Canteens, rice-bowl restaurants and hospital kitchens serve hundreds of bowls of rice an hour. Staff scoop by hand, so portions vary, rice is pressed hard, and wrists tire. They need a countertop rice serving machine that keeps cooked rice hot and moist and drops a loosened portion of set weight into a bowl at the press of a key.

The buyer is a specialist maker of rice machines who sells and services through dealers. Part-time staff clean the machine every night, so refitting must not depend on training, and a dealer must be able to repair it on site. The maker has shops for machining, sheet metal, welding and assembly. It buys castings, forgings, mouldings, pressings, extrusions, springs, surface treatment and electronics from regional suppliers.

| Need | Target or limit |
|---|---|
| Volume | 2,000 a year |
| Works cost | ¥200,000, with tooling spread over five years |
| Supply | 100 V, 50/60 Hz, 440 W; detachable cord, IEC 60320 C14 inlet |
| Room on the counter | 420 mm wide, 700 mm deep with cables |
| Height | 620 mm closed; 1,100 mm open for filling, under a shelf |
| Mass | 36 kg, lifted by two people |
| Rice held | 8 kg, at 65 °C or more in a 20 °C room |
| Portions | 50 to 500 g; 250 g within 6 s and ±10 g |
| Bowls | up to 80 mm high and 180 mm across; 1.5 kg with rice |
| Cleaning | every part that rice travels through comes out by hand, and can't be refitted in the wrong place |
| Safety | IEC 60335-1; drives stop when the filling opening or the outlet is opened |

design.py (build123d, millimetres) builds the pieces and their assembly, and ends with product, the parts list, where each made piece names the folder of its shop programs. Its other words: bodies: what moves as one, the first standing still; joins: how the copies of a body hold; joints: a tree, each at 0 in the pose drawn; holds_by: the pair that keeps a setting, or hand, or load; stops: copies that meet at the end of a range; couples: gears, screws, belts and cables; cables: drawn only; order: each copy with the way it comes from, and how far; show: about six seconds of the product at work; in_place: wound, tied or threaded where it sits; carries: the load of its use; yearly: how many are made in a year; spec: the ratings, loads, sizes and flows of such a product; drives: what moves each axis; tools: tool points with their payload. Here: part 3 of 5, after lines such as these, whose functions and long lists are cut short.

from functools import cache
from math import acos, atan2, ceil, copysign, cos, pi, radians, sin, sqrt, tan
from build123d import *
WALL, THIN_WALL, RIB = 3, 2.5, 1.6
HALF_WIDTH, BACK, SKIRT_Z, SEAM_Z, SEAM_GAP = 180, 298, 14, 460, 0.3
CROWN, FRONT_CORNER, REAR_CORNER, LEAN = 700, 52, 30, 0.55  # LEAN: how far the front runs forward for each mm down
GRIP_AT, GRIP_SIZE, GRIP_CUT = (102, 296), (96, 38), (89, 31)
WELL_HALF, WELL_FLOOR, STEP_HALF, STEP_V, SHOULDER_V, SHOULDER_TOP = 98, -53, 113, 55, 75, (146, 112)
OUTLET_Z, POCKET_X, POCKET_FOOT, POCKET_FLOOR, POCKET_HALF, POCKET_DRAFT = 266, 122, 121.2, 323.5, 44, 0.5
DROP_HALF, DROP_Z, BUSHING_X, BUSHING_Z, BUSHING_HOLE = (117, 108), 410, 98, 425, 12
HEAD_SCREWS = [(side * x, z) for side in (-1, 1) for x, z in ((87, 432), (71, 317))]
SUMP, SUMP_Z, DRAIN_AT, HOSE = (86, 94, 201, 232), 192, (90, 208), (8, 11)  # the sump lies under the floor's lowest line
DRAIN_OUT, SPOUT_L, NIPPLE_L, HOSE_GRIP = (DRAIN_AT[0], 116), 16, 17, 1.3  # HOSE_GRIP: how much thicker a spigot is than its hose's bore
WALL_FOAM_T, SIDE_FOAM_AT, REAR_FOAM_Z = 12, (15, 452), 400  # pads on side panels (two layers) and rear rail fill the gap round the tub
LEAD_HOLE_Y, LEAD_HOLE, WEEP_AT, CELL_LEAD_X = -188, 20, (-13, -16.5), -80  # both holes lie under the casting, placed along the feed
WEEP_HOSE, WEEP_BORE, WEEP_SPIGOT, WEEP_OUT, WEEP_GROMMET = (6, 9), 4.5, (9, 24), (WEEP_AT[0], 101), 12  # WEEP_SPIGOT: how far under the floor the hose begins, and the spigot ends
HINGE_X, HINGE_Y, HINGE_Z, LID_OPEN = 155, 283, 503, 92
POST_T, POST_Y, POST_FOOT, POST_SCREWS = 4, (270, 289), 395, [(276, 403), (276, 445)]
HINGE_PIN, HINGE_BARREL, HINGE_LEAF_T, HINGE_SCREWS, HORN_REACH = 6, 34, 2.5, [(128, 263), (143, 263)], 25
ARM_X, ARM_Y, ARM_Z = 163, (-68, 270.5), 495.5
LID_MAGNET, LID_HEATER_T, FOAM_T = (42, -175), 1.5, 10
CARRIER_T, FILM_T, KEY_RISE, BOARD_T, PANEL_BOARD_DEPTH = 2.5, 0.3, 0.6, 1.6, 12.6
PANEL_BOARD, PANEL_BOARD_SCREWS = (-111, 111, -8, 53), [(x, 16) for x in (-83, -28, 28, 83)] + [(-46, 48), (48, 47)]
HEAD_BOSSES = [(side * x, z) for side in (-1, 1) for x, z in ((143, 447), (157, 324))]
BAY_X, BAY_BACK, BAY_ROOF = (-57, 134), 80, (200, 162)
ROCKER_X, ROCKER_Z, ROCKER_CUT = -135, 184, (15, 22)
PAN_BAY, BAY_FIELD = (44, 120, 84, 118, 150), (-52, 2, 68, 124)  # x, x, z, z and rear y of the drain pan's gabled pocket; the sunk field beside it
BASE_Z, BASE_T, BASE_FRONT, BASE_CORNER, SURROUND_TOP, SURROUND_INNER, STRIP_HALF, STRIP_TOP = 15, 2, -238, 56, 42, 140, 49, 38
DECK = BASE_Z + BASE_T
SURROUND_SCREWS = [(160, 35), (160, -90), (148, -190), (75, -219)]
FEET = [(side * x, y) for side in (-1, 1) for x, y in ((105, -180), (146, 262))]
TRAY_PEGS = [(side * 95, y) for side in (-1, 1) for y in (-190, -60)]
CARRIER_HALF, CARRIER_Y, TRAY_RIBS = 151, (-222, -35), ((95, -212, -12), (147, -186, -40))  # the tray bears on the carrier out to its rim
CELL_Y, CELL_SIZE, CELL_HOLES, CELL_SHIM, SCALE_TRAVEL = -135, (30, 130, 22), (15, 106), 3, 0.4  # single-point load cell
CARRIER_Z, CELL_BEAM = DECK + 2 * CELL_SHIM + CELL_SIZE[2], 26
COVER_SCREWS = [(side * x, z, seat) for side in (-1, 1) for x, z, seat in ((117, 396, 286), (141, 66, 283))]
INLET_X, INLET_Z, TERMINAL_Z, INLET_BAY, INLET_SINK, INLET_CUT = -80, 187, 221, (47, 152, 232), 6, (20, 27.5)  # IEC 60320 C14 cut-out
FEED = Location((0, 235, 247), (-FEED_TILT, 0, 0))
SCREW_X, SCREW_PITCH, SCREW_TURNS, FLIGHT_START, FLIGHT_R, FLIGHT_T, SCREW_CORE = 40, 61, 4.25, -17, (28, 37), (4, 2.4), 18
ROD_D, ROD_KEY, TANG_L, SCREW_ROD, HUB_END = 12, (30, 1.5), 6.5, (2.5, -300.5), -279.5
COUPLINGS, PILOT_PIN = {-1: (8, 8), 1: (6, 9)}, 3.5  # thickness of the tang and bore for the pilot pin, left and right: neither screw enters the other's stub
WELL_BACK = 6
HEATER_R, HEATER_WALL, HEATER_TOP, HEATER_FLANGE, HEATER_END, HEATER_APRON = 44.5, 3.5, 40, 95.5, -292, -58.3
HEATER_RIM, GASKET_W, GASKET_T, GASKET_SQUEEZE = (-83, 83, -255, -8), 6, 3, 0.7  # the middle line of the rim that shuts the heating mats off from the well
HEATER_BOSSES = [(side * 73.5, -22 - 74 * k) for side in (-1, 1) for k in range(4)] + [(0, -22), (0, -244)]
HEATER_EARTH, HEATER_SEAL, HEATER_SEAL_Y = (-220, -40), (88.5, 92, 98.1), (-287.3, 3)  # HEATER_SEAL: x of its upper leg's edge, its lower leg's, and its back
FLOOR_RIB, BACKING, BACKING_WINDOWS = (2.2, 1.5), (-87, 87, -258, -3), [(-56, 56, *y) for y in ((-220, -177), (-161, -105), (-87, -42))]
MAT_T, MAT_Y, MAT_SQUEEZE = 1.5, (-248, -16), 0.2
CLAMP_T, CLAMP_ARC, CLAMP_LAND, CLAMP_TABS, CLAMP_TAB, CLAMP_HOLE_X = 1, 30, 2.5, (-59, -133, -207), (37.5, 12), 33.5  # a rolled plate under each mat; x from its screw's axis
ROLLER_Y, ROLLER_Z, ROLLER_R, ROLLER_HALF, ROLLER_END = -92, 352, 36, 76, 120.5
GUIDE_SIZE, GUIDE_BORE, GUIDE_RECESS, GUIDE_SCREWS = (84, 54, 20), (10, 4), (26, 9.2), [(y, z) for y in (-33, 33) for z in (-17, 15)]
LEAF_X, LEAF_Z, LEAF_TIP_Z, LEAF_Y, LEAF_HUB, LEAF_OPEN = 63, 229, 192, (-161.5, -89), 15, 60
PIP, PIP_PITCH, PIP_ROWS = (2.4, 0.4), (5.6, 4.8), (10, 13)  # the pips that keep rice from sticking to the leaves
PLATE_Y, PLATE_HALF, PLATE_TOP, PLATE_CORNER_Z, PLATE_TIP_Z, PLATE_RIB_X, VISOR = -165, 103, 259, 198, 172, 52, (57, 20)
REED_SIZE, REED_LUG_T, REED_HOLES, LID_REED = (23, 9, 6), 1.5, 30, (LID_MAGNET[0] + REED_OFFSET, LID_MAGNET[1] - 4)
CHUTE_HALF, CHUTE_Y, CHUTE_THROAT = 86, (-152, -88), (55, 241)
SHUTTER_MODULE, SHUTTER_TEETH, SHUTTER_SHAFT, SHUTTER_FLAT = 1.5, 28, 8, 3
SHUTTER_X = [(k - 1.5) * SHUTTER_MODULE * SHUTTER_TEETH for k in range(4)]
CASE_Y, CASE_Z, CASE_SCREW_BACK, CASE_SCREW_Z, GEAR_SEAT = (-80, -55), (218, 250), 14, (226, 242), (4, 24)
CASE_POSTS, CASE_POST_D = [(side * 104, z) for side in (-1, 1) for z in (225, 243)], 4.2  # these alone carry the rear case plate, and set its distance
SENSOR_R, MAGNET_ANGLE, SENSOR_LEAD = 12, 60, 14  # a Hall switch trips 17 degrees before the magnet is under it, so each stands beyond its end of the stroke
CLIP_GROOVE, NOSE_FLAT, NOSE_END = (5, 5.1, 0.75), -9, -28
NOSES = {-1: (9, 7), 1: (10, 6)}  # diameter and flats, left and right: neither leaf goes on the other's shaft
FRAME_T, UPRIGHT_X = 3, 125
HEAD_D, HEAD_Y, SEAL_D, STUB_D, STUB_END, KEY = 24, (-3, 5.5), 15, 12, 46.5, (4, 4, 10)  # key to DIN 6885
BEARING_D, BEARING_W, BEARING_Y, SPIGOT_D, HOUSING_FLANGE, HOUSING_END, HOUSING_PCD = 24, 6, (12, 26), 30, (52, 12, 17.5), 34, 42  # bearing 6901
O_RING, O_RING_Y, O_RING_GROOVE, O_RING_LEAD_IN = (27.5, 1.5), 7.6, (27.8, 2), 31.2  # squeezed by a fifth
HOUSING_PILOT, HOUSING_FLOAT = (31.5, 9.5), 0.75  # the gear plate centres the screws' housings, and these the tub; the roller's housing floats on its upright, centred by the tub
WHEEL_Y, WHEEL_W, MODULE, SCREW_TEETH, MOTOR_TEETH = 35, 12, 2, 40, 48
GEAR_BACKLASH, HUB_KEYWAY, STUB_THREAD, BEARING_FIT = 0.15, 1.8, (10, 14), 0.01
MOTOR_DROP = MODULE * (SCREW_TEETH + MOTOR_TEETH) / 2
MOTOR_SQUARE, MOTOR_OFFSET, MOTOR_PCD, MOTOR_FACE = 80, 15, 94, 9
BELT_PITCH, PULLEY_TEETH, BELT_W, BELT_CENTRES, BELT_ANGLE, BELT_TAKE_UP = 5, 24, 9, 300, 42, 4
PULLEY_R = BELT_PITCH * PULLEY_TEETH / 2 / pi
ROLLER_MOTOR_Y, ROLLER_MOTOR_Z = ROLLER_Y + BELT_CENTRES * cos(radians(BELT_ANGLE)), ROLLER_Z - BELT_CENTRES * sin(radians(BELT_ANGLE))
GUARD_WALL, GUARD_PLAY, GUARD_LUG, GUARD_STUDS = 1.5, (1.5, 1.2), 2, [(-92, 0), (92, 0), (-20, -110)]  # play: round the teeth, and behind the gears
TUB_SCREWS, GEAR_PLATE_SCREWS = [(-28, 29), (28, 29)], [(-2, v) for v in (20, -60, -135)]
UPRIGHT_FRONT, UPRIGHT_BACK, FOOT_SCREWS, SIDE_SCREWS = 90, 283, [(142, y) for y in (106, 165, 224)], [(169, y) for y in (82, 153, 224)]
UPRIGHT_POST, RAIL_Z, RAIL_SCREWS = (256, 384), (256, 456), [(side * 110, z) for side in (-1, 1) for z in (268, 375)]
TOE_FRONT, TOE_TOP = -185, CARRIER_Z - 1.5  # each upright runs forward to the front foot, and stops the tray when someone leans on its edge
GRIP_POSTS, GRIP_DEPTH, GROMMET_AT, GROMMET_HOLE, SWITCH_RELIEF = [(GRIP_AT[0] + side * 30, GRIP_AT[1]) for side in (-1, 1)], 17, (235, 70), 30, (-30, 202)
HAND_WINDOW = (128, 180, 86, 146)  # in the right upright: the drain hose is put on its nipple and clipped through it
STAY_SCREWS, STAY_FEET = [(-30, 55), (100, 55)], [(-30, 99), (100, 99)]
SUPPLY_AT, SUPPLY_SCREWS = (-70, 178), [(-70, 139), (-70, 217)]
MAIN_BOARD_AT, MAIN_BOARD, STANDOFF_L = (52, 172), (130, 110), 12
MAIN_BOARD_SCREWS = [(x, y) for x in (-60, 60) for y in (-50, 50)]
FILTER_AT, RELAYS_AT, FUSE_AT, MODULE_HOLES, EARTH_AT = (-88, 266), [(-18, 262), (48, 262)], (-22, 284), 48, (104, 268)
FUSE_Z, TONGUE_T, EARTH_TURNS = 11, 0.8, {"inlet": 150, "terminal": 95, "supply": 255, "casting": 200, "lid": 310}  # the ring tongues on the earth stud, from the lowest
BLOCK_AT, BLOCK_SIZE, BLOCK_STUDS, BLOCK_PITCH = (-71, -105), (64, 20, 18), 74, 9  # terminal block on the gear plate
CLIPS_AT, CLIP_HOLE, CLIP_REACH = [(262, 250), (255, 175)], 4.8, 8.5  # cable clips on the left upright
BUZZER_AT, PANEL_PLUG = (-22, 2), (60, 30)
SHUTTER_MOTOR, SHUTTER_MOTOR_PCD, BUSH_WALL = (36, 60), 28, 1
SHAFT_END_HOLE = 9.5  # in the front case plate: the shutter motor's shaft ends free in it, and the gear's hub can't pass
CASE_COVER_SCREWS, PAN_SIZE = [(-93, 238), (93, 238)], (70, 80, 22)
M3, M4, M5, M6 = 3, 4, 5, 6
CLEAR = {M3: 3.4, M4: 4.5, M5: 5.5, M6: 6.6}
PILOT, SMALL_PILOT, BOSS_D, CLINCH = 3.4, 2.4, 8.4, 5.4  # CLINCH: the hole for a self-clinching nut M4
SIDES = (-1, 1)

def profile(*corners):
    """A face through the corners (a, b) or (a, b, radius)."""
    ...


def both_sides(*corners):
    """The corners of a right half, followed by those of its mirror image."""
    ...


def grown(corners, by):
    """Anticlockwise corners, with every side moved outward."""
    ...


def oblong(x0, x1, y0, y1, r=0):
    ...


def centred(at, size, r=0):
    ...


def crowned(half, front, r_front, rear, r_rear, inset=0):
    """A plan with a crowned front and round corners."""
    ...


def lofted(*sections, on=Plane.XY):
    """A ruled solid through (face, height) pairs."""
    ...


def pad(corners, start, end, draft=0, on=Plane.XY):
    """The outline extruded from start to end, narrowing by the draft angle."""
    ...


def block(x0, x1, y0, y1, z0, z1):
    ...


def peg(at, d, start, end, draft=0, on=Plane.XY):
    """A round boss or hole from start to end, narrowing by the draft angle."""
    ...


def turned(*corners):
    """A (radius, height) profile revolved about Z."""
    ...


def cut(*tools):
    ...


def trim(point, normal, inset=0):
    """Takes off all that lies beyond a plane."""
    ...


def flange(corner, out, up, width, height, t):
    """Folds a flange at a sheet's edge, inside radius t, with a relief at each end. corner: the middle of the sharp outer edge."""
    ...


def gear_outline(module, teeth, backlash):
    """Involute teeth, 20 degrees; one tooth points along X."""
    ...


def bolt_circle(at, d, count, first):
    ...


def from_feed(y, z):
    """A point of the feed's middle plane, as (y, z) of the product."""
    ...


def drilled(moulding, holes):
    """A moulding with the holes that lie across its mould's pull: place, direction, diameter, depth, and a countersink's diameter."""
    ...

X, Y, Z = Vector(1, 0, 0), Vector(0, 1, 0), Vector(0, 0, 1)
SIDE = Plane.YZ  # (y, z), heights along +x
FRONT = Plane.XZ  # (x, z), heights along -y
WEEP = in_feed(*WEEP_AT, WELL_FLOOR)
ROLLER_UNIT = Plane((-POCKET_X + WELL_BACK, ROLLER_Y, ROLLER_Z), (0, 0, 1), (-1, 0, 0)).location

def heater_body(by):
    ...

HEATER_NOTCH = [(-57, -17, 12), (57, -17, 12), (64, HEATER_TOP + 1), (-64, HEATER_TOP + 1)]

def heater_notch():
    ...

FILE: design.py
def heater_apron(start, end):
    """The front wall stands less than a grain's thickness clear of the tub: water passes to the drain, rice doesn't."""
    return pad(both_sides((91.5, HEATER_APRON), (94, -45), (HEATER_FLANGE, HEATER_TOP - WALL), (HEATER_FLANGE, HEATER_TOP)), -start, -end, on=FRONT)


def clamp_section():
    """Half the face of a mat clamp that lies toward the mat, from the screw's axis: the ends of its arc, its land and its bend."""
    r, angle = HEATER_R + HEATER_WALL + MAT_T - MAT_SQUEEZE, radians(CLAMP_ARC)
    arc = Vector(r * sin(angle), -r * cos(angle))
    land = arc + Vector(cos(angle), sin(angle)) * CLAMP_LAND
    return arc, land, land + Vector(sin(angle), 1 - cos(angle)) * 2 * CLAMP_T


CLAMP_SEAT = clamp_section()[2].Y
CLAMP_SCREWS = [(side * SCREW_X + edge * CLAMP_HOLE_X, y) for side in SIDES for edge in SIDES for y in CLAMP_TABS]
HEATER_THREADS = {M4: [*((*at, WELL_FLOOR) for at in HEATER_BOSSES), (0, *HEATER_EARTH)], M3: [(*at, CLAMP_SEAT) for at in CLAMP_SCREWS]}
HEATER_THREAD = {M4: (10, 3.3, 13), M3: (6, 2.5, 8)}  # the thread's depth, and the drill's diameter and depth


def heater_blank():
    face = WELL_FLOOR + GASKET_T - GASKET_SQUEEZE
    with BuildPart() as casting:
        add(heater_body(HEATER_WALL))
        add(pad(oblong(-HEATER_FLANGE, HEATER_FLANGE, HEATER_END, 4.5), HEATER_TOP - WALL, HEATER_TOP))
        add(pad(grown(oblong(*HEATER_RIM, 6), 1.75), face, -8, -1.2) - pad(grown(oblong(*HEATER_RIM, 6), -1.75), face, -8, 1.2))  # the rim on the floor gasket
        add([peg((x, y), 9, max(z, face), -24 + abs(x) / 12, -1.5) for x, y, z in HEATER_THREADS[M4]])
        add([peg(at, 7, CLAMP_SEAT, -27, -1.5) for at in CLAMP_SCREWS])
        add([peg(at, 7, face, WELL_FLOOR, 2) for at in HEATER_BOSSES])  # these stop on the floor, and set the gasket's squeeze
        with BuildPart(mode=Mode.ADD):
            add(heater_apron(HEATER_END, HEATER_END + 5))
            trim((0, HEATER_END + 1.2 + WALL, HEATER_TOP), (0, 1, -0.012))
        cut(heater_body(0), block(-8, 8, -2, HEATER_END - 1, -23.2, 0))  # a flat ridge is left between the half pipes
        with BuildPart(mode=Mode.ADD):  # two low dams hold the humidifying water
            add([pad([(y - 3.5, -48), (y + 3.5, -48), (y + 1, -24), (y - 1, -24)], -82, 82, on=SIDE) for y in (-81, -143)])
            add(heater_body(1), mode=Mode.INTERSECT)
            cut(*(peg((side * SCREW_X, 0), 2 * HEATER_R - 4.5, 0, 200, on=FRONT) for side in SIDES))
        cut(heater_notch())
        trim((0, HEATER_END + 1.2, HEATER_TOP), (0, -1, 0.012))
        trim((0, WELL_BACK - 2.5, 0), (0, 1, -0.009))
    return casting.part


def make_heater_casting():
    return drilled(heater_blank(), [(at, Z, *size) for d, (tapped, *drill) in HEATER_THREAD.items() for at in HEATER_THREADS[d] for size in ((d, tapped), drill)])


def make_mat_clamp():  # it presses a heating mat on the casting, whatever its glue does
    (arc, land, bend), (reach, wide), t = clamp_section(), CLAMP_TAB, CLAMP_T
    r, angle = arc.length, radians(CLAMP_ARC)
    out, corner = Vector(sin(angle), -cos(angle)) * t, bend - Vector(2 * t * tan(angle / 2), 0)
    tab = [(arc.X, arc.Y), (arc.X + out.X, arc.Y + out.Y), (corner.X + t * tan(angle / 2), corner.Y - t, t), (reach, bend.Y - t), (reach, bend.Y), (corner.X, corner.Y, 2 * t)]
    with BuildPart() as clamp:
        with BuildSketch(FRONT.offset(-MAT_Y[1])):
            with BuildLine():
                for a, b, low in ((arc, land, r), (arc + out, land + out, r + t)):
                    ThreePointArc((-a.X, a.Y), (0, -low), a)
                    Line(a, b), Line((-a.X, a.Y), (-b.X, b.Y))
                Line(land, land + out), Line((-land.X, land.Y), (-land.X - out.X, land.Y + out.Y))
            make_face()
        extrude(amount=MAT_Y[1] - MAT_Y[0], dir=-Y)
        add([pad([(side * c[0], *c[1:]) for c in tab], -y - wide / 2, -y + wide / 2, on=FRONT) for side in SIDES for y in CLAMP_TABS])
        cut(*(peg((side * CLAMP_HOLE_X, y), CLEAR[M3], bend.Y + 1, bend.Y - t - 1) for side in SIDES for y in CLAMP_TABS))
    return clamp.part


def heater_seal_section():
    upper, lower, back = HEATER_SEAL
    top, under = HEATER_TOP, HEATER_TOP - WALL
    return [(upper, top), (HEATER_FLANGE, top), (HEATER_FLANGE, under), (lower, under), (lower, under - 1.5), (back - 1, under - 1.5), (back, under), (back, top + 2), (upper, top + 2)]


def make_heater_seal():  # a channel that is hooked over the casting's flange and wedged against the tub; it keeps rice out of the gap
    with BuildPart() as seal:
        with BuildSketch(FRONT):
            add(profile(*heater_seal_section()))
        extrude(amount=(HEATER_SEAL_Y[1] - HEATER_SEAL_Y[0]) / 2, both=True)
    return seal.part


def make_rear_seal():
    """It lies between the casting and the well's rear wall, round the notch, and keeps the humidifying water in the casting."""
    (low, floor, r), (high, _), wide = HEATER_NOTCH[1], HEATER_NOTCH[2], 7
    half = [(low + wide - 0.8, floor - wide, r + wide - 1), (high + wide - 1, HEATER_TOP - wide, 2), (HEATER_FLANGE + 2, HEATER_TOP - wide, 1), (HEATER_FLANGE + 2, HEATER_TOP, 1), (high, HEATER_TOP, 2), (low, floor, r)]
    with BuildPart() as seal:
        add(pad(both_sides(*half), 0, 3))
    return seal.part


def make_floor_gasket():
    with BuildPart() as gasket:
        with BuildSketch():
            add(profile(*grown(oblong(*HEATER_RIM, 6), GASKET_W / 2)))
            add(profile(*grown(oblong(*HEATER_RIM, 6), -GASKET_W / 2)), mode=Mode.SUBTRACT)
        extrude(amount=GASKET_T, dir=(0, 0, 1))
    return gasket.part


def make_backing_plate():  # it keeps the tub's floor flat under the gasket
    x0, x1, front, rear = BACKING
    with BuildPart() as plate:
        with BuildSketch():
            add(profile((x0, front, 4), (x1, front, 4), (x1, rear - 26, 2), (x1 - 6, rear - 26, 2), (x1 - 6, rear, 2), (x0, rear, 4)))  # one corner makes room for the sump
            add([profile(*oblong(*window, 14)) for window in BACKING_WINDOWS], mode=Mode.SUBTRACT)
            with Locations(*HEATER_BOSSES):
                Circle(CLEAR[M4] / 2, mode=Mode.SUBTRACT)
            with Locations((WEEP_AT[0], WEEP_AT[1] + 1.2)):
                Circle(5.5, mode=Mode.SUBTRACT)
        extrude(amount=FRAME_T, dir=(0, 0, 1))
    return plate.part


def make_side_insulation():
    with BuildPart() as foam:
        add(pad([(0, 0, 3), (0, -22, 3), (225, -82, 3), (225, 0, 3)], 0, WALL_FOAM_T))
    return foam.part


def make_rear_insulation():
    with BuildPart() as foam:
        add(pad(centred((0, 0), (170, 110), 3), 0, WALL_FOAM_T))
    return foam.part


# ---------------------------------------------------------------- chute and shutter

def chute_room(by):
    throat, low = CHUTE_THROAT
    ring = lambda half, z, r: (profile(*oblong(-half, half, CHUTE_Y[0] - by + (OUTLET_Z - z) * 0.015, CHUTE_Y[1] + by - (OUTLET_Z - z) * 0.015, r + by)), z)
    return lofted(ring(throat + 1.7 * by, low, 2), ring(CHUTE_HALF - 0.2 + by, OUTLET_Z - 3 - by / 2, 4), ring(CHUTE_HALF + by, OUTLET_Z + THIN_WALL, 4))


def make_chute():
    throat, low = CHUTE_THROAT
    with BuildPart() as chute:
        add(chute_room(THIN_WALL))
        add(pad(oblong(-CHUTE_HALF - 6, CHUTE_HALF + 6, CHUTE_Y[0] - 3.7, CHUTE_Y[1] + 12, 8), OUTLET_Z, OUTLET_Z + THIN_WALL))
        cut(chute_room(0))
        with BuildPart(mode=Mode.ADD):  # the rear cheek of the outlet
            add(pad([(0, PLATE_TIP_Z, 3), (throat - 2, PLATE_TIP_Z + 15, 2), (throat - 1, low), (1 - throat, low), (2 - throat, PLATE_TIP_Z + 15, 2)], -CHUTE_Y[1] + 1, -CHUTE_Y[1] - 3, on=FRONT))
            trim((0, CHUTE_Y[1] - 0.375, low), (0, -1, -0.009))
            trim((0, CHUTE_Y[1] + THIN_WALL - 0.375, low), (0, 1, -0.009))
        cut(*(pad(centred((4 * k, CHUTE_Y[1] + 7.5), (1.8, 5)), OUTLET_Z - 1, OUTLET_Z + 4) for k in range(-13, 14)))  # drain slots
    return chute.part


def flatted(d, flat, start, end, on=Plane.XY, draft=0):
    """A round with a flat on its +y side."""
    return peg((0, 0), d, start, end, draft, on) - pad(oblong(-d, d, flat, d), start, end, -draft, on)


def shutter_leaf(nose_d, flats):
    front, rear = (-y for y in LEAF_Y)
    slope, seat = (LEAF_Z - LEAF_TIP_Z) / LEAF_X, -CASE_Y[0] - NOSE_END + 1
    blade = lambda t, reach, y: (profile((-4, -4 * slope + t), (-reach, -reach * slope + t), (-reach, -reach * slope - t), (-4, -4 * slope - t)), y)
    flare = 2 * (seat - rear) * tan(radians(0.5))  # the drafted bore is close at the shaft's tip
    with BuildPart() as leaf:
        add(peg((0, 0), LEAF_HUB, rear, front, 0.6, on=FRONT))
        add(lofted(blade(2, LEAF_X - 0.2, rear), blade(1.2, LEAF_X - 0.85, front), on=FRONT))
        upper = Plane((0, -rear, 2), (-1, 0, -slope), (-slope, -0.8 / (front - rear), 1))
        add([peg((13 + i * PIP_PITCH[0], 6 + (j + i % 2 / 2) * PIP_PITCH[1]), PIP[0], -0.1, PIP[1], 50, on=upper) for i in range(PIP_ROWS[0]) for j in range(PIP_ROWS[1])])
        add([peg((0, 0), 10, front, front + 7, 1, on=FRONT), peg((0, 0), 10 - 14 * tan(radians(1)), front + 7, front + 8, 45, on=FRONT)])
        add(pad(centred((0, 0), (2.6, 7.6), 1.2), front + 8, front + 15, 3, on=FRONT))
        cut(peg((0, 0), nose_d + 0.08 + flare, rear, front - 3, 0.5, on=FRONT) & pad(centred((0, 0), (LEAF_HUB, flats + 0.06 + flare)), rear, front - 3, 0.5, on=FRONT))
        cut(peg((0, 0), 4.8, front - 3, front + 4, 1, on=FRONT))
    return leaf.part


def make_right_leaf():
    return shutter_leaf(*NOSES[1])


def make_left_leaf():
    with BuildPart() as leaf:
        add(shutter_leaf(*NOSES[-1]))
        mirror(about=SIDE, mode=Mode.REPLACE)
    return leaf.part


def shutter_shaft_profile(nose):
    """(radius, height) from the front case plate's face, rearward."""
    r, (start, end) = SHUTTER_SHAFT / 2, GEAR_SEAT
    front = [(0, NOSE_END), (nose[0] / 2 - 1, NOSE_END), (nose[0] / 2, NOSE_END + 1), (nose[0] / 2, -8.5), (7, -8.5)] if nose else [(0, -4), (6.5, -4), (7, -3.5)]
    root, near, far = CLIP_GROOVE[0] / 2, end + CLIP_GROOVE[1], end + CLIP_GROOVE[1] + CLIP_GROOVE[2]
    return front + [(7, -1), (r - 0.02, -1), (r - 0.02, end), (2.98, end), (2.98, near), (root, near), (root, far), (2.98, far), (2.98, end + 7.6), (2.6, end + 8), (0, end + 8)]


def shutter_shaft(nose):
    with BuildPart() as shaft:
        add(turned(*shutter_shaft_profile(nose)))
        cut(block(-5, 5, SHUTTER_FLAT, 5, *GEAR_SEAT))
        if nose:
            cut(*(block(-nose[0], nose[0], side * nose[1] / 2, side * nose[0], NOSE_END, NOSE_FLAT) for side in SIDES))
    return shaft.part


def make_leaf_shaft():
    return shutter_shaft(NOSES[1])


def make_left_leaf_shaft():
    return shutter_shaft(NOSES[-1])


def make_idler_shaft():
    return shutter_shaft(None)


GEAR_MAGNET = bolt_circle((0, 0), 2 * SENSOR_R, 1, MAGNET_ANGLE)[0]


def make_shutter_gear():
    start, end = GEAR_SEAT
    with BuildPart() as gear:
        extrude(Pos(0, 0, end - 12) * Rot(0, 0, 90 / SHUTTER_TEETH) * gear_outline(SHUTTER_MODULE, SHUTTER_TEETH, 0.12), amount=8, dir=(0, 0, 1))
        cut(peg((0, 0), 33, end - 12, end - 7, 2))
        add([peg((0, 0), 13, end - 7, start + 0.1, 1), peg((0, 0), 13, end - 4, end + 0.8, 1)])
        bore = SHUTTER_SHAFT + 0.04, SHUTTER_FLAT + 0.02
        cut(flatted(*bore, end - 12, end + 1), flatted(*bore, end - 12, start, draft=-1))
        cut(peg(GEAR_MAGNET, 4.1, end - 4, end - 6))
    return gear.part


def make_front_case_plate():
    t, y, (z0, z1) = FRAME_T, CASE_Y[0], CASE_Z
    with BuildPart() as plate:
        add(pad(oblong(-UPRIGHT_X, UPRIGHT_X, z0, z1), -y, -y - t, on=FRONT))
        for side in SIDES:
            flange((side * UPRIGHT_X, y, (z0 + z1) / 2), (side, 0, 0), (0, 1, 0), z1 - z0, 22, t)
        cut(*(peg((y + CASE_SCREW_BACK, z), M3, -130, 130, on=SIDE) for z in CASE_SCREW_Z), *(peg(at, CASE_POST_D, 70, 90, on=FRONT) for at in CASE_POSTS))
        cut(*(peg((SHUTTER_X[k], LEAF_Z), SHUTTER_SHAFT + 2 * BUSH_WALL, 70, 90, on=FRONT) for k in (0, 2, 3)), *(peg(at, CLINCH, 70, 90, on=FRONT) for at in CASE_COVER_SCREWS))
        cut(peg((SHUTTER_X[1], LEAF_Z), SHAFT_END_HOLE, 70, 90, on=FRONT))
    return plate.part


SENSORS_AT = [(SHUTTER_X[2] - SENSOR_R * cos(radians(a)), LEAF_Z + SENSOR_R * sin(radians(a))) for a in (MAGNET_ANGLE - SENSOR_LEAD, MAGNET_ANGLE + LEAF_OPEN + SENSOR_LEAD)]
SHUTTER_MOTOR_SCREWS = bolt_circle((SHUTTER_X[1], LEAF_Z), SHUTTER_MOTOR_PCD, 2, 0)


def make_rear_case_plate():
    with BuildPart() as plate:
        add(pad(oblong(-111, 111, CASE_Z[0] - 4, CASE_Z[1], 3), -CASE_Y[1], -CASE_Y[1] - FRAME_T, on=FRONT))
        cut(*(peg((SHUTTER_X[k], LEAF_Z), 6 + 2 * BUSH_WALL, 45, 60, on=FRONT) for k in (0, 2, 3)), peg((SHUTTER_X[1], LEAF_Z), 16.2, 45, 60, on=FRONT))
        cut(*(peg(at, CLEAR[M3], 45, 60, on=FRONT) for at in SHUTTER_MOTOR_SCREWS + CASE_POSTS), *(peg(at, M5, 45, 60, on=FRONT) for at in SENSORS_AT))
    return plate.part


def make_drain_pan():
    long, deep, high = PAN_SIZE
    with BuildPart() as pan:
        add(pad(centred((0, 0), (long, deep), 6), high, 0, 3))
        cut(pad(centred((0, 0), (long - 4, deep - 4), 4), high, 2, 3))
    return pan.part


# ---------------------------------------------------------------- drive units: one design for both screws and the roller

STUB_PROFILE = [(0, HEAD_Y[0]), (HEAD_D / 2 - 0.8, HEAD_Y[0]), (HEAD_D / 2, HEAD_Y[0] + 0.8), (HEAD_D / 2, HEAD_Y[1]), (SEAL_D / 2, HEAD_Y[1]), (SEAL_D / 2, BEARING_Y[0] - 0.6), (SEAL_D / 2 - 0.3, BEARING_Y[0]),
                ((STUB_D + BEARING_FIT) / 2, BEARING_Y[0]), ((STUB_D + BEARING_FIT) / 2, BEARING_Y[1] + BEARING_W), (STUB_D / 2 - 0.02, BEARING_Y[1] + BEARING_W + 0.5), (STUB_D / 2 - 0.02, STUB_END - 0.5), (STUB_D / 2 - 0.5, STUB_END), (0, STUB_END)]
KEY_DEPTH, KEY_Y, SLOT_PLAY, SLOT_DEPTH, SLOT_LEAD_IN = 2.5, WHEEL_Y + 2, 0.2, SCREW_ROD[0] - HEAD_Y[0], 0.8


def keyway():
    return pad([(-KEY[0] / 2, KEY_Y, KEY[0] / 2), (KEY[0] / 2, KEY_Y, KEY[0] / 2), (KEY[0] / 2, STUB_END + 2), (-KEY[0] / 2, STUB_END + 2)], STUB_D / 2 - KEY_DEPTH, STUB_D, on=SIDE)


def drive_stub(tang, bore):
    half, face = (tang + SLOT_PLAY) / 2, HEAD_Y[0]
    with BuildPart() as stub:
        add(turned(*STUB_PROFILE))
        cut(pad(both_sides((half + SLOT_LEAD_IN + 1, face - 1), (half, face + SLOT_LEAD_IN), (half, face + SLOT_DEPTH)), -HEAD_D, HEAD_D, on=SIDE), keyway())
        cut(peg((0, 0), bore, face, face + SLOT_DEPTH + PILOT_PIN + 1))
        cut(*(peg((0, 0), d, STUB_END, STUB_END - depth) for d, depth in zip((M4, 3.3), STUB_THREAD)))
    return stub.part


def make_stub():
    return drive_stub(*COUPLINGS[-1])


def make_right_stub():
    return drive_stub(*COUPLINGS[1])


def housing_profiles():
    """Spigot and flange, the rear of the body, and the bore, each from its own end."""
    (flange_d, start, end), seat, r, spigot = HOUSING_FLANGE, BEARING_Y[1] + BEARING_W, (BEARING_D - BEARING_FIT) / 2, SPIGOT_D / 2
    pilot, step = HOUSING_PILOT[0] / 2, HOUSING_PILOT[1]
    return ([(spigot - 0.3, WELL_BACK), (spigot, WELL_BACK + 0.3), (spigot, step), (pilot - 0.4, step), (pilot, step + 0.4), (pilot, start), (flange_d / 2, start)],
            [(spigot + 0.5, HOUSING_END), (spigot + 1, HOUSING_END - 0.5), (spigot + 1, end), (flange_d / 2, end)],
            [(r + 0.5, WELL_BACK), (r, WELL_BACK + 0.5), (r, seat), (r - 2, seat), (r - 2, HOUSING_END)])


HOUSING_STUDS = bolt_circle((0, 0), HOUSING_PCD, 3, 90)


def make_housing():
    front, rear, bore = housing_profiles()
    with BuildPart() as housing:
        add(turned(*front, *reversed(rear), *reversed(bore)))
        with BuildSketch(Plane.XY.offset(O_RING_Y)):
            Circle(SPIGOT_D)
            Circle(O_RING_GROOVE[0] / 2, mode=Mode.SUBTRACT)
        extrude(amount=O_RING_GROOVE[1] / 2, both=True, mode=Mode.SUBTRACT)
        with Locations(*((*at, HOUSING_FLANGE[2]) for at in HOUSING_STUDS)):
            Hole(M3 / 2 + HOUSING_FLOAT)
    return housing.part


def ring(outer, inner, start, end):
    with BuildPart() as part:
        with BuildSketch(Plane.XY.offset(start)):
            Circle(outer / 2)
            Circle(inner / 2, mode=Mode.SUBTRACT)
        extrude(amount=end - start)
    return part.part


SPACER = (15.5, STUB_D + 0.1, 0, BEARING_Y[1] - BEARING_Y[0] - BEARING_W)
DISTANCE_RING = (*SPACER[:3], WHEEL_Y - BEARING_Y[1] - BEARING_W)


def make_bearing_spacer():
    return ring(*SPACER)


def make_distance_ring():
    return ring(*DISTANCE_RING)


def keyed_bore():
    return [peg((0, 0), STUB_D, -1, WHEEL_W + 1), block(0, STUB_D / 2 + HUB_KEYWAY, -KEY[0] / 2, KEY[0] / 2, -1, WHEEL_W + 1)]


def spur_gear(teeth):
    with BuildPart() as gear:
        extrude(gear_outline(MODULE, teeth, GEAR_BACKLASH), amount=WHEEL_W, dir=(0, 0, 1))
        cut(*keyed_bore())
    return gear.part


def make_screw_gear():
    return spur_gear(SCREW_TEETH)


def make_motor_gear():
    return spur_gear(MOTOR_TEETH)


GUARDED = [((-SCREW_X, 0), SCREW_TEETH), ((SCREW_X, 0), SCREW_TEETH), ((SCREW_X, -MOTOR_DROP), MOTOR_TEETH)]
GUARD_FOOT = MOTOR_FACE + FRAME_T


def guard_room(by):
    """The room round the three gears; grown by the wall, the guard's outside."""
    back, foot = WHEEL_Y + WHEEL_W + GUARD_PLAY[1] + by, GUARD_FOOT - (0 if by == GUARD_WALL else 1)
    with BuildPart() as room:
        for (x, v), teeth in GUARDED:
            r = MODULE * (teeth + 2) / 2 + GUARD_PLAY[0] + by
            add(Pos(x, 0, v) * Rot(-90, 0, 0) * turned((0, foot), (r + (back - foot) * tan(radians(1)), foot), (r, back, 1 + by), (0, back)))
    return room.part


def guard_notches():
    """Room for the heads of the motor's two lower screws."""
    return [peg(at, 14, 1 - GUARD_FOOT, -GUARD_FOOT - 6, 5, on=FRONT) for at in SCREW_MOTOR_SCREWS if at[1] < -MOTOR_DROP]


def make_gear_guard():  # it keeps the leads of the rear bay out of the teeth
    with BuildPart() as guard:
        add(guard_room(GUARD_WALL))
        add([pad(centred((x - copysign(4, x), v) if not v else (x + 4, v), (19, 11), 3), -GUARD_FOOT, -GUARD_FOOT - GUARD_LUG, on=FRONT) for x, v in GUARD_STUDS])
        cut(guard_room(0), *guard_notches())
        cut(*(peg(at, 23, -WHEEL_Y, -60, on=FRONT) for at, _ in GUARDED), *(peg(at, CLEAR[M3], 0, -WHEEL_Y, on=FRONT) for at in GUARD_STUDS))
    return guard.part

# ---------------------------------------------------------------- frame

def make_base_plate():
    edge = HALF_WIDTH - WALL - 0.3
    with BuildPart() as plate:
        extrude(Pos(0, 0, BASE_Z) * crowned(HALF_WIDTH, BASE_FRONT, BASE_CORNER, BACK - 2, REAR_CORNER, HALF_WIDTH - edge), amount=BASE_T, dir=(0, 0, 1))
        add(block(-STRIP_HALF, STRIP_HALF, BASE_FRONT + 1, -220, BASE_Z, DECK))
        flange((0, BASE_FRONT + 1, BASE_Z), (0, -1, 0), (0, 0, 1), 2 * STRIP_HALF, STRIP_TOP - BASE_Z, BASE_T)  # the bright strip between the surrounds
        mirrored = lambda places: [(side * x, y) for side in SIDES for x, y in places]
        board = [(MAIN_BOARD_AT[0] + x, MAIN_BOARD_AT[1] + y) for x, y in MAIN_BOARD_SCREWS]
        for d, places in ((CLEAR[M4], mirrored(FOOT_SCREWS + SURROUND_SCREWS) + STAY_FEET), (CLINCH, mirrored(SIDE_SCREWS) + MODULE_SCREWS + [OVERLOAD_AT]), (M4, [EARTH_AT]),
                          (CLEAR[M6], FEET + cell_holes(-1)), (CLEAR[M3], SUPPLY_SCREWS + board), (WEEP_GROMMET, [WEEP_OUT])):
            cut(*(peg(at, d, BASE_Z - 1, DECK + 1) for at in places))
        cut(*(pad(centred((-75 + 30 * k, 240), (20, 4), 2), BASE_Z - 1, DECK + 1) for k in range(6)))  # vents
        cut(*(pad(centred((MAIN_BOARD_AT[0] + BUZZER_AT[0], MAIN_BOARD_AT[1] + BUZZER_AT[1] + 7 * k), (20, 4), 2), BASE_Z - 1, DECK + 1) for k in (-1, 0, 1)))  # sound slots
        cut(*(pad(centred((35 * k, BAY_BACK - 7), (26, 6), 2), BASE_Z - 1, DECK + 1) for k in range(-1, 4)))  # what is spilt in the bay runs out here, before the electrics
    return plate.part


def cell_holes(end):
    return [(side * CELL_HOLES[0] / 2, CELL_Y + end * CELL_HOLES[1] / 2) for side in SIDES]


OVERLOAD_AT = (0, CELL_Y + 35)
MODULE_SCREWS = [(x + side * MODULE_HOLES / 2, y) for x, y in [FILTER_AT, *RELAYS_AT, FUSE_AT] for side in SIDES]
ROLLER_MOTOR_SCREWS = bolt_circle((ROLLER_MOTOR_Y, ROLLER_MOTOR_Z - MOTOR_OFFSET), MOTOR_PCD, 4, 45)
SCREW_MOTOR_SCREWS = bolt_circle((SCREW_X, -MOTOR_DROP - MOTOR_OFFSET), MOTOR_PCD, 4, 45)
PLATE_STUDS = GUARD_STUDS + [(BLOCK_AT[0] + side * BLOCK_STUDS / 2, BLOCK_AT[1]) for side in SIDES]


def upright(side):
    t, inner, outer = FRAME_T, side * UPRIGHT_X, side * (UPRIGHT_X + FRAME_T)
    outline = [(UPRIGHT_FRONT, TOE_TOP, 6), (TOE_FRONT, TOE_TOP, 6), (TOE_FRONT, DECK), (UPRIGHT_BACK, DECK), (UPRIGHT_BACK, UPRIGHT_POST[1]), (UPRIGHT_BACK - 14, UPRIGHT_POST[1]),
               (UPRIGHT_BACK - 14, from_feed(22, 50)[1], 6), (-135, from_feed(-396, 50)[1], 6), (-135, 300, 10), (-127, 276, 10), (-70, 214, 10), (UPRIGHT_FRONT, 172, 6)]
    with BuildPart() as plate:
        add(pad(outline, inner, outer, on=SIDE))
        flange((inner, 165, DECK), (0, 0, -1), (side, 0, 0), 136, 27, t)
        flange((inner, UPRIGHT_BACK, COVER_SCREWS[1][1]), (0, 1, 0), (side, 0, 0), 36, 26, t)
        flange((outer, UPRIGHT_BACK, sum(UPRIGHT_POST) / 2), (0, 1, 0), (-side, 0, 0), UPRIGHT_POST[1] - UPRIGHT_POST[0], 28, t)
        across = lambda places, d: cut(*(peg(at, d, inner - side, outer + side, on=SIDE) for at in places))
        across([(ROLLER_Y + y, ROLLER_Z + z) for y, z in GUIDE_SCREWS], CLINCH)
        across([(CASE_Y[0] + CASE_SCREW_BACK, z) for z in CASE_SCREW_Z], CLEAR[M3])
        across([from_feed(*at) for at in GEAR_PLATE_SCREWS] + GRIP_POSTS, CLEAR[M4])
        if side > 0:
            across([GROMMET_AT], GROMMET_HOLE)
            cut(pad(oblong(*HAND_WINDOW, 12), inner - side, outer + side, on=SIDE))
        else:
            across([SWITCH_RELIEF], 28)
            across([(ROLLER_Y, ROLLER_Z)], HOUSING_PILOT[0] + 2 * HOUSING_FLOAT)
            across(CLIPS_AT, CLIP_HOLE)
            across(bolt_circle((ROLLER_Y, ROLLER_Z), HOUSING_PCD, 3, 270), M3)
            across([(ROLLER_MOTOR_Y, ROLLER_MOTOR_Z)], 22)
            with BuildSketch(SIDE.offset(outer)):  # the motor slides along the belt, to tension it
                with Locations(*ROLLER_MOTOR_SCREWS):
                    SlotCenterToCenter(BELT_TAKE_UP, CLEAR[M5], rotation=-BELT_ANGLE)
            extrude(amount=t, mode=Mode.SUBTRACT)
        cut(*(peg((side * x, y), CLINCH, DECK - 1, DECK + t + 1) for x, y in FOOT_SCREWS))
        cut(*(peg(at[:2], CLINCH, -UPRIGHT_BACK - 1, -UPRIGHT_BACK + t + 1, on=FRONT) for at in RAIL_SCREWS + COVER_SCREWS if at[0] * side > 0 and at[1] < UPRIGHT_POST[1]))
    return plate.part


def make_left_upright():
    return upright(-1)


def make_right_upright():
    return upright(1)


def make_gear_plate():
    face, t = MOTOR_FACE + FRAME_T, FRAME_T
    with BuildPart() as plate:
        add(pad(oblong(-UPRIGHT_X, UPRIGHT_X, -150, 37), -face, -MOTOR_FACE, on=FRONT))
        for side in SIDES:
            flange((side * UPRIGHT_X, face, -56.5), (side, 0, 0), (0, -1, 0), 187, 22, t)
        through = lambda places, d: cut(*(peg(at, d, -face - 1, -MOTOR_FACE + 1, on=FRONT) for at in places))
        through([(side * SCREW_X, 0) for side in SIDES], HOUSING_PILOT[0] + 0.2)
        through([at for side in SIDES for at in bolt_circle((side * SCREW_X, 0), HOUSING_PCD, 3, 270)] + PLATE_STUDS, M3)
        through(TUB_SCREWS, CLINCH)
        through([(SCREW_X, -MOTOR_DROP)], 20)
        through(SCREW_MOTOR_SCREWS, CLEAR[M5])
        cut(*(peg(at, CLINCH, -130, 130, on=SIDE) for at in GEAR_PLATE_SCREWS))
    return plate.part


def make_rear_rail():  # a channel that carries the hinge posts, open behind the gears
    t, face, half, (z0, z1) = FRAME_T, UPRIGHT_BACK + FRAME_T, HINGE_X - POST_T / 2, RAIL_Z
    with BuildPart() as rail:
        add(pad(oblong(-half, half, z0, z1), -face, -UPRIGHT_BACK, on=FRONT))
        for side in SIDES:
            flange((side * half, face, (z0 + z1) / 2), (side, 0, 0), (0, -1, 0), z1 - z0, 22, t)
        through = lambda places, d: cut(*(peg(at[:2], d, -face - 1, -UPRIGHT_BACK + 1, on=FRONT) for at in places))
        through(RAIL_SCREWS, CLEAR[M4])
        through(COVER_SCREWS, CLINCH)
        through([(-BUSHING_X, BUSHING_Z)], 24)
        cut(pad(oblong(-95, 95, z0 - 20, 402, 15), -face - 1, -UPRIGHT_BACK + 1, on=FRONT), *(peg(at, CLINCH, -160, 160, on=SIDE) for at in POST_SCREWS))
    return rail.part


def make_head_bracket():
    with BuildPart() as plate:
        with BuildSketch():
            add(profile(*both_sides((164, 309, 4), (164, 334, 4), (142, 341, 4), (142, 430, 4), (150, 438, 4), (150, 455, 4))))
            add(profile(*oblong(-125, 125, 342, 412, 10)), mode=Mode.SUBTRACT)
            for places, d in ((HEAD_SCREWS, CLINCH), (HEAD_BOSSES, CLEAR[M4])):
                with Locations(*places):
                    Circle(d / 2, mode=Mode.SUBTRACT)
        extrude(amount=BASE_T, dir=(0, 0, 1))
    return plate.part


def make_cover_stay():
    face = BAY_BACK + WALL
    with BuildPart() as stay:
        add(pad([(-45, DECK), (115, DECK), (115, 68, 4), (-45, 68, 4)], -face, -face - BASE_T, on=FRONT))
        flange((35, face, DECK), (0, 0, -1), (0, 1, 0), 160, 25, BASE_T)
        cut(pad(centred((WEEP_OUT[0], WEEP_OUT[1] + 10), (19, 39), 4), DECK - 1, DECK + 3))  # room for the weep hose's grommet
        cut(*(peg(at, CLINCH, -face + 1, -face - 3, on=FRONT) for at in STAY_SCREWS), *(peg(at, CLINCH, DECK - 1, DECK + 3) for at in STAY_FEET))
    return stay.part


def make_tray_carrier():
    with BuildPart() as plate:
        with BuildSketch(Plane.XY.offset(CARRIER_Z)):
            add(crowned(CARRIER_HALF, CARRIER_Y[0], 38, CARRIER_Y[1], 8))
            add([profile(*centred((side * 52, -160), (52, 64), 8)) for side in SIDES], mode=Mode.SUBTRACT)
            with Locations(*TRAY_PEGS):
                Circle(3.5, mode=Mode.SUBTRACT)
            with Locations(*cell_holes(1)):
                Circle(CLEAR[M6] / 2, mode=Mode.SUBTRACT)
        extrude(amount=BASE_T, dir=(0, 0, 1))
    return plate.part


def make_cell_shim():
    with BuildPart() as shim:
        with BuildSketch():
            RectangleRounded(CELL_SIZE[0] + 2, 24, 2)
            with GridLocations(CELL_HOLES[0], 0, 2, 1):
                Circle(CLEAR[M6] / 2, mode=Mode.SUBTRACT)
        extrude(amount=CELL_SHIM)
    return shim.part


def bare_board(outline, holes, d):
    with BuildPart() as board:
        with BuildSketch():
            add(profile(*outline))
            with Locations(*holes):
                Circle(d / 2, mode=Mode.SUBTRACT)
        extrude(amount=BOARD_T, dir=(0, 0, 1))
    return board.part


def make_main_board():
    return bare_board(centred((0, 0), MAIN_BOARD), MAIN_BOARD_SCREWS, 3.2)


def make_panel_board():
    return bare_board(oblong(*PANEL_BOARD), PANEL_BOARD_SCREWS, 3.2)


# ---------------------------------------------------------------- bought parts

def screw(d, length, head, high, point=0):
    """A pan head screw with a cross recess; with a point, it forms its own thread."""
    tip = [(0, -length), (0.1 * d, -length), (d / 2, point - length)] if point else [(0, -length), (0.38 * d, -length), (d / 2, 0.12 * d - length)]
    with BuildPart() as part:
        add(turned(*tip, (d / 2, 0), (head / 2, 0), (head / 2, 0.45 * high), (0.31 * head, high), (0, high)))
        cut(*(pad(centred((0, 0), size), high, 0.45 * high) for size in ((0.5 * head, 0.12 * head), (0.12 * head, 0.5 * head))))
    return part.part


@cache
def pan_screw(d, length):
    return screw(d, length, *{M3: (5.6, 2.4), M4: (8, 3.1), M5: (9.5, 3.7)}[d])


@cache
def tapping_screw(d, length):
    return screw(d, length, *{2.9: (5.5, 2.4), 4.2: (8, 3.5)}[d], 0.8 * d)


def make_cell_screw():
    with BuildPart() as part:
        add(turned((0, -16), (2.4, -16), (3, -15.4), (3, 0), (5.25, 0), (5.25, 0.5), (4.75, 1.3), (2.2, 3.3), (0, 3.3)))
        with BuildSketch(Plane.XY.offset(3.3)):
            RegularPolygon(2, 6, major_radius=False)
        extrude(amount=-2, mode=Mode.SUBTRACT)
    return part.part


def nut(d, flats, high):
    with BuildPart() as part:
        with BuildSketch():
            RegularPolygon(flats / 2, 6, major_radius=False)
            Circle(d / 2, mode=Mode.SUBTRACT)
        extrude(amount=high)
    return part.part


def make_lock_nut():
    """M3, with a nylon insert."""
    return union(nut(M3, 5.5, 2.4), turned((M3 / 2, 2.4), (2.6, 2.4), (2.2, 4), (M3 / 2, 4)))


def make_clinch_nut():
    return union(turned((M4 / 2, -0.9), (CLINCH / 2, -0.9), (CLINCH / 2, 0), (3.95, 0), (3.95, 2), (M4 / 2, 2)))


def union(*solids, less=()):
    with BuildPart() as part:
        add(list(solids))
        if less:
            cut(*less)
    return part.part


def make_foot():
    return union(turned((0, 0), (12, 0, 2), (14, BASE_Z), (3, BASE_Z), (3, BASE_Z + 10), (0, BASE_Z + 10)))


def make_key():
    return union(pad(centred((0, KEY_Y + KEY[2] / 2), (KEY[0], KEY[2]), KEY[0] / 2), STUB_D / 2 - KEY_DEPTH, STUB_D / 2 - KEY_DEPTH + KEY[1], on=SIDE))


MOTOR_HOLES = bolt_circle((0, MOTOR_OFFSET), MOTOR_PCD, 4, 45)


def gearmotor(length):
    """Parallel-shaft gearhead on a brushed motor with speed pulses; the output lies on Z."""
    return union(pad(centred((0, MOTOR_OFFSET), (MOTOR_SQUARE,) * 2, 5), MOTOR_FACE, MOTOR_FACE - 45), peg((0, MOTOR_OFFSET), 66, MOTOR_FACE - 45, MOTOR_FACE - length),
                 less=[peg((0, 0), SEAL_D + 0.06, MOTOR_FACE, MOTOR_FACE - 20), *(peg(at, M5, MOTOR_FACE, MOTOR_FACE - 12) for at in MOTOR_HOLES)])


def make_motor_shaft():
    return union(peg((0, 0), SEAL_D, MOTOR_FACE - 19.9, WHEEL_Y), peg((0, 0), STUB_D - 0.04, WHEEL_Y, STUB_END), less=[keyway(), peg((0, 0), M4, STUB_END, STUB_END - 10)])


def make_shutter_motor():
    d, length = SHUTTER_MOTOR
    face = CASE_Y[1] + FRAME_T - CASE_Y[0]
    return union(peg((0, 0), d, face, face + length), peg((0, 0), 16, face, face - 2),
                 less=[peg((0, 0), SHUTTER_SHAFT + 0.06, face - 2, face + 12), *(peg(at, M3, face, face + 7) for at in bolt_circle((0, 0), SHUTTER_MOTOR_PCD, 2, 0))])


def make_shutter_motor_shaft():
    return union(flatted(SHUTTER_SHAFT, SHUTTER_FLAT, GEAR_SEAT[0] - 1, GEAR_SEAT[1] + 1), peg((0, 0), SHUTTER_SHAFT, GEAR_SEAT[1] + 1, 39.9))


PULLEY_TIP = PULLEY_R - 0.57  # HTD 5M


def make_pulley():
    return union(peg((0, 0), 2 * PULLEY_TIP, 1, WHEEL_W - 1), peg((0, 0), 43, 0, 1), peg((0, 0), 43, WHEEL_W - 1, WHEEL_W),
                 less=[*keyed_bore(), *(peg(at, 3.1, 1, WHEEL_W - 1) for at in bolt_circle((0, 0), 2 * PULLEY_TIP - 1.2, PULLEY_TEETH, 0))])


def make_belt():  # its teeth are left off
    with BuildPart() as belt:
        with BuildSketch():
            SlotCenterToCenter(BELT_CENTRES, 2 * PULLEY_TIP + 3.4)
            SlotCenterToCenter(BELT_CENTRES, 2 * PULLEY_TIP, mode=Mode.SUBTRACT)
        extrude(amount=BELT_W / 2, both=True)
    return belt.part


def bush(bore):
    return union(peg((0, 0), bore + 2 * BUSH_WALL, 0, FRAME_T), peg((0, 0), bore + 5, -1, 0), less=[peg((0, 0), bore, -1, FRAME_T)])


def make_clip():
    return union(peg((0, 0), 11, 0, 0.7), less=[peg((0, 0), 5, 0, 0.7), pad([(-2.05, 0), (2.05, 0), (3, -6), (-3, -6)], 0, 0.7)])


def load_cell(end):
    """Its fixed end with the two beams (-1), or its live end (1)."""
    wide, long, high = CELL_SIZE
    return union(block(-wide / 2, wide / 2, CELL_BEAM, end * long / 2, 0, high),
                 less=[*(peg((y, high / 2), 17, -wide, wide, on=SIDE) for y in (-15, 15)), block(-wide, wide, -15, 15, high / 2 - 4, high / 2 + 4),
                       *(peg((x, y - CELL_Y), M6, 0, high) for x, y in cell_holes(end))])


def hinge_post(side):
    """Fixed half of a friction hinge, about the lid's axis: a pin, and a post with the horn that the lid's arm meets just past upright."""
    front, rear, foot = POST_Y[0] - HINGE_Y, POST_Y[1] - HINGE_Y, POST_FOOT - HINGE_Z
    root, tip = ((Rot(-LID_OPEN, 0, 0) * Pos(0, -reach, ARM_Z + FRAME_T - HINGE_Z)).position for reach in (7, HORN_REACH))
    outline = [(front, foot), (rear, foot), (rear, 0), (rear - 3, tip.Z, 2), (tip.Y, tip.Z), (root.Y, root.Z, 4), (-9.5, 2, 4), (front, -16)]
    return union(pad(outline, -POST_T / 2, POST_T / 2, on=SIDE), peg((0, 0), HINGE_PIN, side * (ARM_X - HINGE_X + 0.5), -side * HINGE_BARREL, on=SIDE),
                 less=[peg((y - HINGE_Y, z - HINGE_Z), CLEAR[M4], -5, 5, on=SIDE) for y, z in POST_SCREWS])


def hinge_leaf(side):
    """Moving half: friction barrel and leaf."""
    near, far, seat = -side * (POST_T / 2 + 0.1), -side * HINGE_BARREL, ARM_Z + FRAME_T - HINGE_Z
    return union(peg((0, 0), 11, near, far, on=SIDE), block(-side * 6, far, -26, 0, seat, seat + HINGE_LEAF_T),
                 less=[peg((0, 0), HINGE_PIN + 0.04, 0, far, on=SIDE), *(peg((side * (x - HINGE_X), y - HINGE_Y), CLEAR[M3], seat, 0) for x, y in HINGE_SCREWS)])


def snap_body(size, depth, panel, r=1):
    """The body of a part that clips into a panel's cut-out, with a barb on two sides."""
    x, y = size[0] / 2 - 0.1, size[1] / 2 - 0.1
    return [pad(oblong(-x, x, -y, y, r), 0, -depth), *(pad([(side * (y - 0.5), -panel), (side * (y + 0.55), -panel), (side * (y - 0.5), -panel - 5)], -x / 2, x / 2, on=SIDE) for side in SIDES)]


def make_side_grip():
    return union(pad(centred((0, 0), GRIP_SIZE, 2), 0, 2, 25), *snap_body(GRIP_CUT, GRIP_DEPTH, 1, 2), less=[pad(centred((0, 0), (GRIP_CUT[0] - 5, GRIP_CUT[1] - 5), 1), 2.1, 2.5 - GRIP_DEPTH)])


def make_rocker():
    return union(pad(centred((0, 0), (18, 25), 1), 0, 1.5), *snap_body(ROCKER_CUT, 18, WALL, 0), pad([(-9.5, 1), (9.5, 1), (9.5, 3), (0, 3.4), (-9.5, 6.5)], -6, 6, on=SIDE))


def make_inlet():
    return union(pad(centred((0, 0), (24, 31.5), 2), 0, 2.5), *snap_body(INLET_CUT, 16, WALL), less=[pad(centred((0, 0), (16, 24), 2), 3, -13)])


CORD_WAY = [(0, -13), (0, 3), (-21, 24), (-52, 24)]  # from the inlet's pins, through the plug that is moulded round the cord


def make_plug():
    return union(pad(centred((0, 0), (15.9, 23.9), 2), -13, 3), pad(centred((0, 0), (22, 27), 3), 3, 33.5), peg((0, 24), 15, 13, 52, 4, on=FRONT),
                 less=[Solid.sweep(Face(Wire.make_circle(3.5)).moved(Pos(0, 0, -14)), Wire([Edge.make_line((0, 0, -14), (0, 0, 3)), Edge.make_tangent_arc((0, 0, 3), Z, (0, -21, 24)), Edge.make_line((0, -21, 24), (0, -53, 24))]))])


def make_bushing():
    """Its halves close on the cable as it is pressed into the hole."""
    return union(turned((3.1, -7), (BUSHING_HOLE / 2 - 0.5, -7), (BUSHING_HOLE / 2 + 0.5, -WALL), (BUSHING_HOLE / 2, -WALL), (BUSHING_HOLE / 2, 0), (9, 0), (9, 3, 1.5), (5.5, 5), (4.5, 10), (3.3, 10), (3.3, 0), (3.1, 0)))


def make_blanking_plug():
    return union(turned((0, -6), (BUSHING_HOLE / 2 - 0.5, -6), (BUSHING_HOLE / 2 + 0.4, -WALL), (BUSHING_HOLE / 2, -WALL), (BUSHING_HOLE / 2, 0), (9, 0), (8, 1.6), (0, 2)), less=[peg((0, 0), 8, -6, -1), peg((0, 0), 4, 0.8, 3)])


def make_heater_mat():
    """It lies round the underside of one half pipe."""
    r = HEATER_R + HEATER_WALL
    span = [-y for y in MAT_Y]
    return union(peg((0, 0), 2 * (r + MAT_T), *span, on=FRONT) & pad([(0, 0), (-39, -60), (39, -60)], *span, on=FRONT), less=[peg((0, 0), 2 * r, 0, 300, on=FRONT)])


def make_supply():
    return union(block(-48.5, 48.5, -64.5, 64.5, 0, 30), less=[block(-45, 30, 50, 65, 16, 31), *(peg((x - SUPPLY_AT[0], y - SUPPLY_AT[1]), M3, 0, 5) for x, y in SUPPLY_SCREWS)])


def module(wide, high):
    """A potted unit with two screw lugs."""
    return union(block(-29, 29, -wide / 2, wide / 2, 0, 2), block(-19, 19, -wide / 2, wide / 2, 0, high), less=[peg((side * MODULE_HOLES / 2, 0), CLEAR[M4], 0, 3) for side in SIDES])


def make_sensor():
    """A Hall switch in a threaded barrel; its collar lies on z = 0."""
    return union(peg((0, 0), M5, -6.5, 14), nut(M5, 8, 3))


def make_reed_switch():
    return union(pad(centred((0, 0), REED_SIZE[:2], 1), 0, REED_SIZE[2]), pad(centred((0, 0), (REED_HOLES + 7, REED_SIZE[1]), 3), 0, REED_LUG_T),
                 less=[peg((side * REED_HOLES / 2, 0), 3.2, 0, REED_LUG_T) for side in SIDES])


def make_stud(d=M3, length=15):
    return union(turned((0, 0), (d / 2, 0), (d / 2, length - 0.12 * d), (0.38 * d, length), (0, length)))


def make_ring_tongue():
    return union(peg((0, 0), 8, 0, TONGUE_T), block(0, 10, -2, 2, 0, TONGUE_T), peg((0, 2.3), 4.4, 8, 15, on=SIDE), less=[peg((0, 0), 4.3, 0, TONGUE_T), peg((0, 2.3), 2.6, 8, 15, on=SIDE)])


def make_terminal_block():
    """Seven ways, each with a mouth for the leads."""
    long, wide, high = BLOCK_SIZE
    return union(block(-BLOCK_STUDS / 2 - 5, BLOCK_STUDS / 2 + 5, -wide / 2, wide / 2, 0, GUARD_LUG), block(-long / 2, long / 2, -wide / 2, wide / 2, 0, high),
                 less=[*(peg((side * BLOCK_STUDS / 2, 0), CLEAR[M3], 0, 3) for side in SIDES), *(pad(centred((k * BLOCK_PITCH, 0), (7, 14), 1), high, high - 6) for k in range(-3, 4))])


def make_cable_clip():
    """A ring on a barbed stem."""
    r = CLIP_HOLE / 2
    return union(turned((0, -FRAME_T - 4), (r - 1, -FRAME_T - 4), (r + 0.5, -FRAME_T), (r - 0.05, -FRAME_T), (r - 0.05, 0), (5, 0), (5, 1.2), (2, 1.2), (2, 3), (0, 3)), peg((0, CLIP_REACH), 13, -3, 3, on=FRONT),
                 less=[peg((0, CLIP_REACH), 11, -4, 4, on=FRONT)])


def make_set_screw():
    return union(turned((0, -10), (1.55, -10), (M4 / 2, -9.5), (M4 / 2, 0), (0, 0)), less=[pad(bolt_circle((0, 0), 2.31, 6, 0), 0, -2)])


def make_o_ring():
    bore, cord = O_RING
    return union(Solid.make_torus((bore + cord) / 2, cord / 2))


def grommet(hole, bore, sheet):
    """The lower lip is the one that is pushed through the sheet."""
    r, lip, barb = hole / 2, hole / 2 + 2.5, hole / 2 + hole / 12
    return union(turned((bore / 2, -2.5), (barb, -2.5, 1), (barb, 0), (r, 0), (r, sheet), (lip, sheet), (lip, sheet + 2.5, 1), (bore / 2, sheet + 2.5)))


def hose(size, radius, *points):
    """It starts straight down."""
    with BuildPart() as part:
        with BuildLine() as way:
            FilletPolyline(*points, radius=radius)
        with BuildSketch(Plane(points[0])):
            Circle(size[1] / 2)
            Circle(size[0] / 2, mode=Mode.SUBTRACT)
        sweep(path=way.wire())
    return part.part


def make_drain_hose():
    x, z = DRAIN_OUT
    return hose(HOSE, 33, (*DRAIN_AT, SUMP_Z - 5), (*DRAIN_AT, z), (x, PAN_BAY[4] + WALL + 1, z))


def make_weep_hose():  # it falls all the way, and ends under the base plate
    return hose(WEEP_HOSE, 27, WEEP - WEEP_SPIGOT[0] * Z, (WEEP.X, WEEP.Y, 150), (*WEEP_OUT, 135), (*WEEP_OUT, BASE_Z - 7))


def hose_clip(size):
    return ring(size[1] + 1.4, size[1] - 0.2, 0, 5)


def make_fuse_holder():
    """Two clips on a base with screw lugs."""
    return union(module(11, 6), *(block(side * 5, side * 10, -4, 4, 6, FUSE_Z + 2) for side in SIDES), less=[peg((0, FUSE_Z), 5.2, -11, 11, on=SIDE), block(-11, 11, -2.2, 2.2, FUSE_Z, 20)])


def disc(d, high):
    return union(peg((0, 0), d, 0, high))


def make_lid_heater():
    return union(pad(centred((0, 0), (170, 180), 20), 0, LID_HEATER_T))


# ---------------------------------------------------------------- places

def facing(point, way):
    """A place whose Z points that way."""
    return Plane(point, z_dir=way).location


def both(places):
    return [(side * x, y) for side in SIDES for x, y in places]


def feed_unit(x, v, turn=0):
    return FEED * Pos(x, 0, v) * Rot(-90, 0, 0) * Rot(0, 0, turn)


HOUSINGS = [feed_unit(-SCREW_X, 0), feed_unit(SCREW_X, 0), ROLLER_UNIT * Rot(0, 0, 90)]
STUBS = [feed_unit(-SCREW_X, 0, 90 + 180 / SCREW_TEETH), feed_unit(SCREW_X, 0), ROLLER_UNIT]
MOTORS = [feed_unit(SCREW_X, -MOTOR_DROP), Pos(0, ROLLER_MOTOR_Y - ROLLER_Y, ROLLER_MOTOR_Z - ROLLER_Z) * HOUSINGS[2]]
MOTOR_SHAFTS = [MOTORS[0] * Rot(0, 0, 180 / MOTOR_TEETH), MOTORS[1]]
WHEELS = STUBS + MOTOR_SHAFTS
BELT = ROLLER_UNIT * Rot(0, 0, 90 + BELT_ANGLE) * Pos(BELT_CENTRES / 2, 0, WHEEL_Y + WHEEL_W / 2)
SHUTTER = [Plane((x, CASE_Y[0], LEAF_Z), -X, Y).location for x in SHUTTER_X]
SPINDLES, CASE_BACK = [SHUTTER[k] for k in (0, 2, 3)], CASE_Y[1] + FRAME_T
